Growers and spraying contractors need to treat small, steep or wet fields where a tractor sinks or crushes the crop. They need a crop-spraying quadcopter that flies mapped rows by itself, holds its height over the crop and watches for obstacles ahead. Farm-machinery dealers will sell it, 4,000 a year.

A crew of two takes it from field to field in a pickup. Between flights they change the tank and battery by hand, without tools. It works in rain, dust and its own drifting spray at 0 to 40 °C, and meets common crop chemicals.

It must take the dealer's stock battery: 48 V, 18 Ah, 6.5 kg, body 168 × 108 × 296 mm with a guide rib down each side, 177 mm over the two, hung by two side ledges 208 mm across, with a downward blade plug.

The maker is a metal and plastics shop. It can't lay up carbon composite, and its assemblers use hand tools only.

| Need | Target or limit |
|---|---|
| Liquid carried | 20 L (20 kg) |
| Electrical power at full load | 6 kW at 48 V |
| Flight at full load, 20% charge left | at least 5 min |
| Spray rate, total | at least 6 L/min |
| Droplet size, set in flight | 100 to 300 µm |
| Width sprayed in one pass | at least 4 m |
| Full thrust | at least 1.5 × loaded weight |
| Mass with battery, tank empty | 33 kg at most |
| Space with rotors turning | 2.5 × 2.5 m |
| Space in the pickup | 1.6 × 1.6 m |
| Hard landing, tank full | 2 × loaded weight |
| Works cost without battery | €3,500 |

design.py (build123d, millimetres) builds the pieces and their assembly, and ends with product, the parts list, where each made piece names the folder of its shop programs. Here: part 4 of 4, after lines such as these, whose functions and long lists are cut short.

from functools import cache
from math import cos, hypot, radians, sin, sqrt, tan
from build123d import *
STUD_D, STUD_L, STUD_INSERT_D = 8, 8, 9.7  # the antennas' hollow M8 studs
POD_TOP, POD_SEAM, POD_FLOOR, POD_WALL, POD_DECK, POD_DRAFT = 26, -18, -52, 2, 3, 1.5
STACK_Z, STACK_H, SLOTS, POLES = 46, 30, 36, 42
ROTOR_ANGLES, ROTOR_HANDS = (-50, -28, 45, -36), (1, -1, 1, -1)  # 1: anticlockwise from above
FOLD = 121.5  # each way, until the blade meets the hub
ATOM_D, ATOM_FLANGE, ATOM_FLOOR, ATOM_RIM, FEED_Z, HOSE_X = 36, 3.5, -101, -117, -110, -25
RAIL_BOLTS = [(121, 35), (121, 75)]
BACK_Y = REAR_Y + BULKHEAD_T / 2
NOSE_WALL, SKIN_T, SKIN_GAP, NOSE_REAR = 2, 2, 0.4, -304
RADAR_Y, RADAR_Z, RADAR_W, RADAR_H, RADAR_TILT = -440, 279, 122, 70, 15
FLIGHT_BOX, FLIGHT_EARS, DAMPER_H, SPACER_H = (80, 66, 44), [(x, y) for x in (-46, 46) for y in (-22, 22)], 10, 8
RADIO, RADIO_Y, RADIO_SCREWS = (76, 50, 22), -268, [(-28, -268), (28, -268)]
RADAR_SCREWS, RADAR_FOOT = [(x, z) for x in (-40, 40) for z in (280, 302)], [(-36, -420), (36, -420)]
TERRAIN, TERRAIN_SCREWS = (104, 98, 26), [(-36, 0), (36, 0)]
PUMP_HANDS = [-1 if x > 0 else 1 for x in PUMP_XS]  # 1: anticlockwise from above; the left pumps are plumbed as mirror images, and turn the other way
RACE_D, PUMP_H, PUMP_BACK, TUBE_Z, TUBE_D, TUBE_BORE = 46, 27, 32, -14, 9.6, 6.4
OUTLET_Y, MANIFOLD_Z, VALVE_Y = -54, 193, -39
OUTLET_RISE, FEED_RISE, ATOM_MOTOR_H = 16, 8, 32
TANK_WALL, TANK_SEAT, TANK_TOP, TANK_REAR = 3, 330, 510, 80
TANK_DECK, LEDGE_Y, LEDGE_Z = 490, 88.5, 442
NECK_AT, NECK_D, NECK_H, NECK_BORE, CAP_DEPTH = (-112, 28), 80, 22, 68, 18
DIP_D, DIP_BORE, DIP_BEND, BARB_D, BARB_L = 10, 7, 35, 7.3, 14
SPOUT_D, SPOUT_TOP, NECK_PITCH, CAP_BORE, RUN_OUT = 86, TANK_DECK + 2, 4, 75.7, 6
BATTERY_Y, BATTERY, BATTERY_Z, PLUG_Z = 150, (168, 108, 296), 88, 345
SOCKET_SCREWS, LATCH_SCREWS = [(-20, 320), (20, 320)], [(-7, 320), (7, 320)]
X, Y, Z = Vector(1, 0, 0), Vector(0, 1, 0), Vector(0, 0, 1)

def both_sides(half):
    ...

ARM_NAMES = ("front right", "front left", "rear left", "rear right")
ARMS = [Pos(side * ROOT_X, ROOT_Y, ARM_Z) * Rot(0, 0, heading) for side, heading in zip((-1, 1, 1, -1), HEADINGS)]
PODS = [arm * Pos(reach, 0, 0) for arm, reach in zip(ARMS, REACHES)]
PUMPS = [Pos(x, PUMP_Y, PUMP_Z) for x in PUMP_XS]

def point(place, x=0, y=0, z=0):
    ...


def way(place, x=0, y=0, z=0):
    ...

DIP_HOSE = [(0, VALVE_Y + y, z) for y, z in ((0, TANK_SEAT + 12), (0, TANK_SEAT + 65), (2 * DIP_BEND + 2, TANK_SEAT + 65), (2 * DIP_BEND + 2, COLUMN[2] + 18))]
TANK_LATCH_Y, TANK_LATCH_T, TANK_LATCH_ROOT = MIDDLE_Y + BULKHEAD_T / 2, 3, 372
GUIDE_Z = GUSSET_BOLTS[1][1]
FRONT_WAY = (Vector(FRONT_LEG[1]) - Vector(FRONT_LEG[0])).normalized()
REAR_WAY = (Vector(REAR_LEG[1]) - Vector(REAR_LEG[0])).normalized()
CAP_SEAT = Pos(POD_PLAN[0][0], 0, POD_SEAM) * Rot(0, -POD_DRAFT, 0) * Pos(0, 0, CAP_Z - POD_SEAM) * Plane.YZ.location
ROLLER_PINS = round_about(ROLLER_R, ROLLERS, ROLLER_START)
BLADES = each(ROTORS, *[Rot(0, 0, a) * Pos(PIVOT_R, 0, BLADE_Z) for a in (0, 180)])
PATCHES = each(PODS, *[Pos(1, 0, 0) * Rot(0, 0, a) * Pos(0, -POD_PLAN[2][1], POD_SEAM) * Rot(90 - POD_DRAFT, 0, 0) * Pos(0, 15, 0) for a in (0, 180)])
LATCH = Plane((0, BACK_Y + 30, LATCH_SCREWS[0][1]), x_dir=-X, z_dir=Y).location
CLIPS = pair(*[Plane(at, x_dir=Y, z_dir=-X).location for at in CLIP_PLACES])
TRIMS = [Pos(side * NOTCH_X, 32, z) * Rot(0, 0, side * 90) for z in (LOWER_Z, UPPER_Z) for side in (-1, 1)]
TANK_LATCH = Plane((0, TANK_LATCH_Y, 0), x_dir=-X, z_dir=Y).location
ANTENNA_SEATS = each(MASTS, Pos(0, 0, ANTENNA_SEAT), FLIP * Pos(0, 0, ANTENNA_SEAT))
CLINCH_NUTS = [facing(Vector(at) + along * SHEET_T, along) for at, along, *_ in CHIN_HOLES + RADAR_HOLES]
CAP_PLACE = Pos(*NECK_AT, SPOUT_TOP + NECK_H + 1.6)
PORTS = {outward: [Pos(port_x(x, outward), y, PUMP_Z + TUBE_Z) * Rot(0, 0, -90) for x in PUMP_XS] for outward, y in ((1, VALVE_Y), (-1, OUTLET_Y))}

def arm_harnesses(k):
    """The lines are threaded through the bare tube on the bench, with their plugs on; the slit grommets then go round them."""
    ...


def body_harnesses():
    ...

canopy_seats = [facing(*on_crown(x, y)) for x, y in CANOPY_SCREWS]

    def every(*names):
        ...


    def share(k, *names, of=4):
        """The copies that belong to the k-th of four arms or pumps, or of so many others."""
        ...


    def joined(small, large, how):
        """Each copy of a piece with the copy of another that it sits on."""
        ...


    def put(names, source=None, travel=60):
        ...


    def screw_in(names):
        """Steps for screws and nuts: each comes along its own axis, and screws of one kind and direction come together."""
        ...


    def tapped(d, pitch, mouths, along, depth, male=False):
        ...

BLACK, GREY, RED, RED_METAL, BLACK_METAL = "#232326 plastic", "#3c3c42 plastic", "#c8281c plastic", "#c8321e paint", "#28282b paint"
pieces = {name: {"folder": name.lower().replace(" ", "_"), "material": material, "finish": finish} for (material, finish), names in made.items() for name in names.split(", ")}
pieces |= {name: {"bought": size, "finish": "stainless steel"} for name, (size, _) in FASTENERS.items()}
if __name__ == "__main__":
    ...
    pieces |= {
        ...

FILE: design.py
        "Dip hose": {"bought": "soft FKM suction hose 10 x 7, 400 long", "finish": "#e8e0c8 plastic", "material": "rubber FKM", "grams": 29, "tube": DIP_D},
        "Vent valve": {"bought": "snap-in tank breather 56 with gasket and umbrella valve", "finish": "#a9a9ad plastic", "material": "PP", "grams": 18},
        "Tank pad": {"bought": "FOOT 18x11"},
        "Battery": {"bought": "hard-cased, keyed lithium-polymer battery pack 13S 48 V 18 Ah with switch, fuse, precharge, protection BMS and thermistor", "finish": GREY, "material": "PC", "grams": 6500},
        "Battery socket": {"bought": "blade battery socket 60 V 300 A with floating power and data contacts", "finish": BLACK, "material": "PA6", "grams": 80,
                           "threads": tapped(4, 0.7, [(x, BACK_Y, z) for x, z in SOCKET_SCREWS], Y, 10) + tapped(3, 0.5, [(x, BACK_Y + 30, z) for x, z in LATCH_SCREWS], -Y, 8)},
        "Front radar": {"bought": "24 GHz obstacle radar module 12 V 4 W", "finish": GREY, "material": "PC", "grams": 170, "threads": tapped(3, 0.5, [(x, RADAR_Y + NOSE_WALL, z) for x, z in RADAR_SCREWS], -Y, 9)},
        "Terrain radar": {"bought": "terrain radar module with ground camera 12 V 3 W", "finish": BLACK, "material": "PC", "grams": 140, "threads": tapped(3, 0.5, TERRAIN_SCREWS, Z, 9)},
        "Radio unit": {"bought": "two-antenna RTK receiver and radio link module 12 V 5 W", "finish": BLACK_METAL, "material": "aluminium", "grams": 110, "threads": tapped(4, 0.7, RADIO_SCREWS, Z, 9)},
        "RTK antenna": {"bought": "helical GNSS antenna with hollow M8 stud and lead", "finish": BLACK, "material": "PC", "grams": 35, "threads": tapped(STUD_D, 1.25, [(0, 0, 0)], -Z, STUD_L, True)},
        "Radio antenna": {"bought": "2.4 GHz rod antenna with hollow M8 stud and lead", "finish": BLACK, "material": "PC", "grams": 20, "threads": tapped(STUD_D, 1.25, [(0, 0, 0)], -Z, STUD_L, True)},
        "Canopy insert": {"bought": "INSERT M3x4"}, "Clinch nut": {"bought": "CLINCH M3"}, "Tank latch nut": {"bought": "CLINCH M4"},
        "Antenna insert": {"bought": "short heat-set insert M8, 10.2 over the knurl, for a 9.7 hole", "finish": "brass", "material": "brass", "grams": 2, "threads": tapped(STUD_D, 1.25, [(0, 0, 0)], -Z, STUD_L)},
        "Coax grommet": {"bought": "rubber grommet 6 x 3.4", "finish": "black rubber", "material": "rubber EPDM", "grams": 0.2},
        "Spacer": {"bought": "hexagon spacer M3 x 8, male and female", "finish": "nickel", "material": "brass", "grams": 1.5, "threads": tapped(3, 0.5, [(0, 0, 0)], -Z, 3, True) + tapped(3, 0.5, [(0, 0, SPACER_H)], -Z, 6)},
        "Damper": {"bought": "vibration mount 10 x 10, M3 male and female", "finish": "black rubber", "grams": 2, "threads": tapped(3, 0.5, [(0, 0, 0)], -Z, 5, True) + tapped(3, 0.5, [(0, 0, DAMPER_H)], -Z, 5)},
        "Cable grommet": {"bought": "rubber grommet 14 x 9", "finish": "black rubber", "material": "rubber EPDM", "grams": 1},
        "Lead bush": {"bought": "silicone sleeve grommet 6.5 x 4.8", "finish": "black rubber", "material": "silicone", "grams": 0.2},
        "Cable clip": {"bought": "self-adhesive cable clip 9", "finish": BLACK, "material": "PA6", "grams": 1}}

    blades = ["CCW blade-1", "CCW blade-2", "CW blade-1", "CW blade-2", "CCW blade-3", "CCW blade-4", "CW blade-3", "CW blade-4"]
    spars = [blade.replace("blade", "spar") for blade in blades]
    tubes = every("Front arm", "Rear arm")
    bodies = {"frame": ["Lower plate-1"], "tank": every("Tank", "Neck ring", "Tank bush", "Tank valve", "Dip hose", "Strainer", "Vent valve"), "cap": every("Filler cap", "Cap gasket"), "battery": ["Battery-1"]}
    joints = [
        {"name": "tank", "type": "slide", "on": "frame", "moves": "tank", "at": [0, VALVE_Y, TANK_SEAT], "axis": Z, "range": [0, 305], "comes_out": True, "after": {"tank latch": 7}, "holds_by": "hand"},
        {"name": "cap", "type": "screw", "on": "tank", "moves": "cap", "at": CAP_PLACE.position, "axis": Z, "pitch": NECK_PITCH, "range": [0, 1170], "comes_out": True},
        {"name": "battery", "type": "slide", "on": "frame", "moves": "battery", "at": [0, BATTERY_Y, GUIDE_Z], "axis": Z, "range": [0, 280], "comes_out": True, "after": {"latch": 5}, "holds_by": "hand"}]  # let go, it drops under the latch
    stops = [{"joint": "battery", "at": 0, "between": ["Battery-1", "Left rail-1"]}, {"joint": "tank", "at": 0, "between": ["Tank-1", "Tank pad-1"]}]
    drives = []

    def hinge(name, on, place, members, **more):
        bodies[name] = members
        joints.append({"name": name, "type": "hinge", "on": on, "moves": name, "at": place.position, "axis": Z, **more})

    for k, arm in enumerate(ARM_NAMES):
        hinge(f"{arm} rotor", "frame", PODS[k] * Pos(0, 0, STACK_Z),
              share(k, "Bell", "Rotor ring", "Magnet set", "Motor shaft", "Motor bearing inner", "Inner spacer", "Shaft retainer", "Retainer screw", "Hub half", "Hub screw", "Blade washer", "Pivot bolt", "Pivot nut"))
        for n in (2 * k, 2 * k + 1):
            hinge(f"{arm} blade {n % 2 + 1}", f"{arm} rotor", BLADES[n], [blades[n], spars[n]], holds_by=[f"Blade washer-{2 * n + 2}", blades[n]], range=[-FOLD, FOLD])
            stops += [{"joint": f"{arm} blade {n % 2 + 1}", "at": end, "between": [blades[n], f"Hub half-{2 * k + 2}"]} for end in (-FOLD, FOLD)]
        hinge(f"{arm} atomiser", "frame", PODS[k] * Pos(0, 0, ATOM_FLOOR), share(k, "Atomiser shaft", "Spray disc", "Disc screw"))
        hinge(f"{arm} pump", "frame", PUMPS[k], share(k, "Pump shaft", "Roller carrier", "Carrier plate", "Roller pin", "Pump bearing inner"))
        for n, roller in enumerate(share(k, "Pump roller")):
            hinge(f"{arm} roller {n + 1}", f"{arm} pump", PUMPS[k] * Pos(*ROLLER_PINS[n], TUBE_Z), [roller, share(k, "Roller bearing")[n]])
        drives += [
            {"joint": f"{arm} rotor", "by": share(k, "Stator core", "Magnet set"), "rated": 5.7, "peak": 10.3, "speed": 16800},
            {"joint": f"{arm} atomiser", "by": share(k, "Atomiser motor", "Atomiser shaft"), "rated": 0.044, "peak": 0.08, "speed": 96000},
            {"joint": f"{arm} pump", "by": share(k, "Pump motor", "Pump shaft"), "rated": 0.32, "peak": 0.9, "speed": 4200}]

    joins = [
        *[[copy, tubes[k], how] for k in range(4) for name, how in (("Arm socket", "clamp"), ("Motor mount", "clamp"), ("Arm grommet", "press")) for copy in share(k, name)],
        *joined("Arm collar", "Rear arm", "clamp"), *joined("Antenna clamp", "Rear arm", "clamp"),
        *joined("Stator core", "Motor base", "glue"), *joined("Motor bearing outer", "Motor base", "press"), *joined("Motor bearing inner", "Motor shaft", "press"),
        *joined("Motor shaft", "Bell", "press"), *joined("Rotor ring", "Bell", "glue"), *joined("Magnet set", "Rotor ring", "glue"),
        *[[blade, spar, "overmould"] for blade, spar in zip(blades, spars)],
        *joined("Lamp", "End cap", "glue"), *joined("Gap pad", "Motor mount", "glue"), *joined("Pod patch", "Motor mount", "glue"),
        *joined("Retainer screw", "Motor shaft", "glue"), *joined("Hub screw", "Bell", "glue"), *joined("Disc screw", "Atomiser shaft", "glue"),  # thread locker, as on every screw in tapped metal
        *joined("Lead bush", "Motor base", "snap"), *joined("Pump bearing outer", "Pump cover", "press"), *joined("Roller bearing", "Pump roller", "press"), *joined("Coax grommet", "Rear arm", "snap"),
        *joined("Roller pin", "Roller carrier", "press"), *joined("Roller pin", "Carrier plate", "press"),  # a light fit; the blind holes and slots shut the pins in
        *joined("Pump bearing inner", "Pump shaft", "press"),  # a push fit, so that the cover comes off by hand
        *joined("Inlet elbow", "Pump tube", "press"), *joined("Outlet elbow", "Pump tube", "press"),
        *joined("Inlet elbow", "Manifold", "press"), ["Suction hose-1", "Manifold-1", "press"], ["Suction hose-1", "Tank socket-1", "press"],  # push-in ports with a toothed collet and an O-ring
        ["Dip hose-1", "Tank valve-1", "press"], ["Strainer-1", "Dip hose-1", "press"], *[[nut, "Bulkhead-1", "press"] for nut in every("Tank latch nut")],
        *joined("Canopy insert", "Nose shell", "press"), *joined("Antenna insert", "Antenna clamp", "press"),  # knurled and set hot
        *[[nut, sheet, "press"] for k, sheet in enumerate(every("Front bulkhead", "Radar bracket")) for nut in share(k, "Clinch nut", of=2)],
        *[[trim, plate, "glue"] for k, plate in enumerate(every("Lower plate", "Upper plate")) for trim in share(k, "Edge trim", of=2)],
        *[[clip, wall, "glue"] for k, rail in enumerate(every("Left rail", "Right rail")) for clip, wall in zip(share(k, "Cable clip", of=2), [rail] * 3 + ["Pump cradle-1"])],
        *[[grommet, plate, "snap"] for grommet, plate in zip(every("Cable grommet"), 2 * every("Lower plate", "Upper plate"))],
        *joined("Tank pad", "Upper plate", "glue"), ["Bay seal-1", "Upper plate-1", "glue"],
        ["Neck ring-1", "Tank-1", "weld"],  # spin welded
        ["Tank bush-1", "Tank-1", "snap"], ["Tank valve-1", "Tank bush-1", "snap"], ["Cap gasket-1", "Filler cap-1", "press"], ["Vent valve-1", "Tank-1", "snap"]]

    def group(name, *steps):
        return {"group": name, "steps": list(steps)}

    def groups(kind):
        return [f"@{arm} {kind}" for arm in ARM_NAMES]

    benches = [group(f"antenna clamp {n}", put(f"Antenna clamp-{n}"), put(f"Antenna insert-{n}", way(seat, z=1), 20)) for n, seat in enumerate(ANTENNA_SEATS, 1)]
    benches += [group(f"blade {n}", put(spar), put(blade, Z, 30)) for n, (spar, blade) in enumerate(zip(spars, blades), 1)]
    benches += [group(f"roller {n}", put(roller), put(f"Roller bearing-{n}", Z, 20)) for n, roller in enumerate(every("Pump roller"), 1)]
    for k, arm in enumerate(ARM_NAMES):
        out, n = way(ARMS[k], 1), k + 1
        upper, lower = ([f"Motor bearing outer-{m}", f"Motor bearing inner-{m}"] for m in (2 * k + 1, 2 * k + 2))
        mast = [put(f"Coax grommet-{k - 1}", way(ARMS[k], y=-1), 15), put(f"@antenna clamp {2 * k - 3}", Z), put(f"@antenna clamp {2 * k - 2}", -Z), *screw_in(share(k - 2, "Antenna screw", "Antenna nut", of=2)),
                put(f"RTK antenna-{k - 1}", Z), put(f"Radio antenna-{k - 1}", -Z), put(f"Arm collar-{k - 1}", -out, 160), *screw_in([f"Collar clamp screw-{k - 1}"])] if k > 1 else []
        benches += [
            group(f"{arm} bell", put(f"Bell-{n}"), put(f"Motor shaft-{n}", Z, 70), put(f"Rotor ring-{n}", -Z), put(f"Magnet set-{n}", -Z)),
            group(f"{arm} motor", put(f"Motor base-{n}"), put(upper, -Z), put(share(k, "Bearing spacer", "Inner spacer"), -Z), put(lower, -Z), put(share(k, "Stator core", "Stator winding"), Z),
                  put(f"@{arm} bell", Z, 70), put(f"Shaft retainer-{n}", -Z), *screw_in(share(k, "Retainer screw"))),
            group(f"{arm} end cap", put(f"End cap-{n}"), put(f"Lamp-{n}", way(PODS[k] * CAP_SEAT, z=-1))),
            group(f"{arm} arm", put(tubes[k]), *mast, put(f"Arm grommet-{2 * k + 1}", -out), put(f"Arm grommet-{2 * k + 2}", out),
                  put(f"Motor mount-{n}", out), *screw_in(share(k, "Mount locating screw", "Mount clamp screw")), put(f"@{arm} motor", Z), *screw_in(share(k, "Motor screw")),
                  put(share(k, "Lead bush", "Gap pad"), -Z), put(f"Motor controller-{n}", -Z), *screw_in(share(k, "Controller screw")),
                  put(f"@{arm} end cap", out), *screw_in(share(k, "End cap screw")), *[put(f"Pod patch-{m + 1}", way(PATCHES[m], z=1)) for m in (2 * k, 2 * k + 1)]),
            group(f"{arm} sprayer", put(f"Atomiser housing-{n}"), put(f"Feed elbow-{n}", -out), {"put": [f"Feed nut-{n}"], "path": [out * 6, -Z * 30]},
                  put(share(k, "Atomiser motor", "Atomiser shaft"), Z, 80), *screw_in(share(k, "Atomiser motor screw")), put(f"Pod shell-{n}", Z), *screw_in(share(k, "Atomiser screw")), put(f"Spray disc-{n}", -Z), *screw_in(share(k, "Disc screw"))),
            group(f"{arm} propeller", put(f"Hub half-{2 * k + 1}"), put(share(k, "Pivot bolt"), -Z), put(share(k, "Blade washer")[::2], Z), put([f"@blade {2 * k + m}" for m in (1, 2)], Z),
                  put(share(k, "Blade washer")[1::2], Z), put(f"Hub half-{2 * k + 2}", Z), *screw_in(share(k, "Pivot nut"))),
            group(f"{arm} rollers", put(f"Roller carrier-{n}"), put(share(k, "Roller pin"), -Z), put([f"@roller {3 * k + m}" for m in (1, 2, 3)], -Z), put(f"Carrier plate-{n}", -Z)),
            group(f"{arm} tube set", put(f"Pump tube-{n}"), put(share(k, "Outlet elbow", "Inlet elbow"), Y)),
            group(f"{arm} pump cover", put(f"Pump cover-{n}"), put(share(k, "Pump bearing outer", "Pump bearing inner"), Z))]
    for k, side in enumerate(("Left", "Right")):
        up_front, up_rear = (Vector(v.X * (2 * k - 1), -v.Y, -v.Z) for v in (FRONT_WAY, REAR_WAY))
        benches.append(group(
            f"{side} skid", put(f"{side} front leg-1"), put(f"Skid foot-{2 * k + 1}", Y, 140), put(f"Skid coupling-{k + 1}", Y), put(f"Runner-{k + 1}", Y), put(f"Skid foot-{2 * k + 2}", Y),
            put(f"{side} rear leg-1", Y), *screw_in(every("Skid screw")[4 * k:4 * k + 4] + every("Skid screw")[8 + 2 * k:10 + 2 * k]),
            put(f"{side} front bracket-1", up_front, 70), put(f"{side} rear bracket-1", up_rear, 70), *screw_in(share(k, "Leg bolt", "Leg nut", of=2))))
    plate_screws, plate_nuts, spacers, board_screws = map(every, ("Plate screw", "Plate nut", "Spacer", "Board screw"))
    clips = [put(copy, way(place, z=1), 20) for copy, place in zip(every("Cable clip"), CLIPS)]
    clinch = [put(copy, way(place, z=1), 10) for copy, place in zip(every("Clinch nut"), CLINCH_NUTS)]
    over_pumps = ("Frame nut-5", "Frame nut-10")
    order = benches + [
        group("pumps", put("Pump cradle-1"), *clips[3::4], *[{"put": share(k, "Pump motor", "Pump shaft"), "path": [[0, 0, 36], [0, -90, 0]]} for k in range(4)],
              *[put(housing, -Z) for housing in every("Pump housing")], *screw_in(every("Pump housing screw")), put(groups("rollers"), -Z),
              put(groups("tube set"), -Z),  # the tube is fed in flattened while the rollers are turned
              put(groups("pump cover"), -Z), *screw_in(every("Pump screw")), put("Manifold-1", Z)),
        group("computer", put("Computer base-1"), put(spacers[10:], Z), put("Flight board-1", Z), *screw_in(board_screws[10:])),
        group("chin", put("Front bulkhead-1"), *clinch[:2]),
        group("radar", put("Radar bracket-1"), *clinch[2:], put("Front radar-1", -Y), *screw_in(every("Radar screw"))),
        group("belly", put("Belly cover-1"), put("Terrain radar-1", -Z), *screw_in(every("Terrain screw"))),
        group("battery socket", put("Bulkhead-2"), put("Battery socket-1", Y), *screw_in(every("Battery socket screw")), put("Battery latch-1", Y), *screw_in(every("Latch screw"))),
        group("nose", put("Nose shell-1"), *[put(copy, way(seat, z=1), 10) for copy, seat in zip(every("Canopy insert"), canopy_seats)],
              put("Left cheek-1", X), put("Right cheek-1", -X), put("Hood-1", Z), *screw_in(every("Canopy screw"))),
        group("cap", put("Filler cap-1"), put("Cap gasket-1", -Z)),
        group("tank latch", put("Bulkhead-1"), put(every("Tank latch nut"), -Y, 10), put("Tank latch-1", Y), *screw_in(every("Tank latch screw"))),
        # The strainer is let down through the filler on its hose, whose other end is drawn out through the bush and pushed on the valve there
        group("tank", put("Tank-1"), put(["Neck ring-1", "Vent valve-1"], Z), put("Tank bush-1", -Z, 20),
              {"put": ["Strainer-1"], "path": [Z * 330, [NECK_AT[0], NECK_AT[1] - DIP_HOSE[-1][1], 0], Z * 160]}, {"put": ["Dip hose-1"], "in_place": "threaded"}, put("Tank valve-1", -Z, 35), put("@cap", Z)),
        put("Lower plate-1"), put(every("Cable grommet")[::2], Z), put(every("Left rail", "Right rail") + ["@chin"], -Z), put("@pumps", -Z, 120), put("@radar", Z),
        put(every("Rail brace"), Z), *screw_in(plate_screws[:-4] + plate_nuts[:-4] + every("Rail screw", "Rail nut")), *clips[:3], *clips[4:7],
        put(["@tank latch", "@battery socket"], Z, 100), *screw_in(every("Brace screw", "Bulkhead screw", "Bulkhead nut")),
        put("@Left skid", X), put("@Right skid", -X), *screw_in(every("Bracket screw", "Gusset screw", "Gusset nut")),
        put("Battery guide-1", -X, 30), put("Battery guide-2", X, 30), *screw_in(every("Guide screw")),
        put("Radio unit-1", Z), *screw_in(every("Radio screw")), put(every("Arm socket")[1::2], Z), put(every("Arm socket")[::2], Z),
        put("Upper plate-1", Z), put(every("Tank stay"), Z), *screw_in(copy for copy in every("Frame bolt", "Frame nut") if copy not in over_pumps),
        *[{"put": [nut], "path": [[0, 0, -12], [0, -55, 0], [0, 0, -260]]} for nut in over_pumps],
        *screw_in(plate_screws[-4:]), *[{"put": [nut], "path": [[0, 0, -12], [0, 85 - y, 0], [x / 5, 0, 0], [0, 0, 200]]} for nut, (x, y) in zip(plate_nuts[-4:], both_sides(RAIL_BOLTS))],
        *[put(arm, way(place, 1), 150) for arm, place in zip(groups("arm"), ARMS)], *screw_in(every("Arm locating screw", "Collar screw")),  # each socket's four bolts are tightened now
        put(every("Tank guide"), Y, 30), *screw_in(every("Tank guide screw")),
        *[put(copy, way(place, y=1), 15) for copy, place in zip(every("Edge trim"), TRIMS)],
        put(every("Cable grommet")[1::2] + every("Tank pad"), Z), put("Suction hose-1", Z, 130), put("Tank socket-1", Z, 90), *screw_in(every("Tank socket screw")),
        put(spacers[:6] + every("Damper"), Z), put(spacers[6:10], -Z), put("Power board-1", Z), put("Spray board-1", -Z), *screw_in(board_screws[:10]), put("@computer", Z),
        put("Computer cover-1", Z), put("Bay seal-1", Z), put("Bay cover-1", Z), put("@belly", -Z), put(groups("sprayer"), -Z),
        *screw_in(every("Computer screw", "Bay screw", "Belly screw", "Pod screw")), put("@nose", -Y, 260), *screw_in(every("Nose screw")),

        put(groups("propeller"), Z), *screw_in(every("Hub screw")), put("@tank", Z, 380), put("Battery-1", Z, 320)]

    def spin(rotor, spray=0):
        turns = {f"{arm} rotor": hand * rotor for arm, hand in zip(ARM_NAMES, ROTOR_HANDS)}
        return turns | {f"{arm} {unit}": ratio * spray for arm, hand in zip(ARM_NAMES, PUMP_HANDS) for unit, ratio in (("atomiser", 5), ("pump", hand)) if spray}

    product = {
        "name": "Crop-spraying quadcopter, 20 L",
        "yearly": 4000,
        "pieces": pieces, "bodies": bodies, "joins": joins, "joints": joints, "stops": stops, "drives": drives, "order": order,
        "limbs": [{"name": "latch", "of": "Battery latch-1", "box": [[-14, 8, -4], [14, 80, 4]], "at": point(LATCH, 0, 8, 1.25), "axis": way(LATCH, 1), "range": [0, 5]},
                  {"name": "tank latch", "of": "Tank latch-1", "box": [[-20, TANK_LATCH_ROOT + 4, -8], [20, LEDGE_Z + 30, 4]], "at": point(TANK_LATCH, 0, TANK_LATCH_ROOT + 4, TANK_LATCH_T / 2), "axis": way(TANK_LATCH, 1), "range": [0, 7]}],
        "harnesses": [loom for k in range(4) for loom in arm_harnesses(k)] + body_harnesses(),
        "balances": True,
        "tools": [{"on": "Tank-1", "at": [0, -41, 373], "payload_kg": 20}],
        "carries": [{"on": ["Tank-1"], "newtons": 196}],
        "show": [{"move": spin(360), "seconds": 1.5}, {"move": spin(2160, 720), "seconds": 4, "steady": True}, {"move": spin(2340), "seconds": 1}],
        "spec": {"grams": 29500, "volts": 48, "watts": 6000,  # the mass is an estimate: dry, with its battery
                 "loads": [{"on": "Motor mount-3", "newtons": 212, "way": Z, "at": point(PODS[2], z=POD_TOP)}],  # full thrust on a long arm
                 "flows": [{"of": "water", "bar": 0.5, "in": Vector(DIP_HOSE[-1]) + Z * 20, "out": point(PORTS[-1][0], z=OUTLET_RISE - 4), "bore": 4}]},
    }
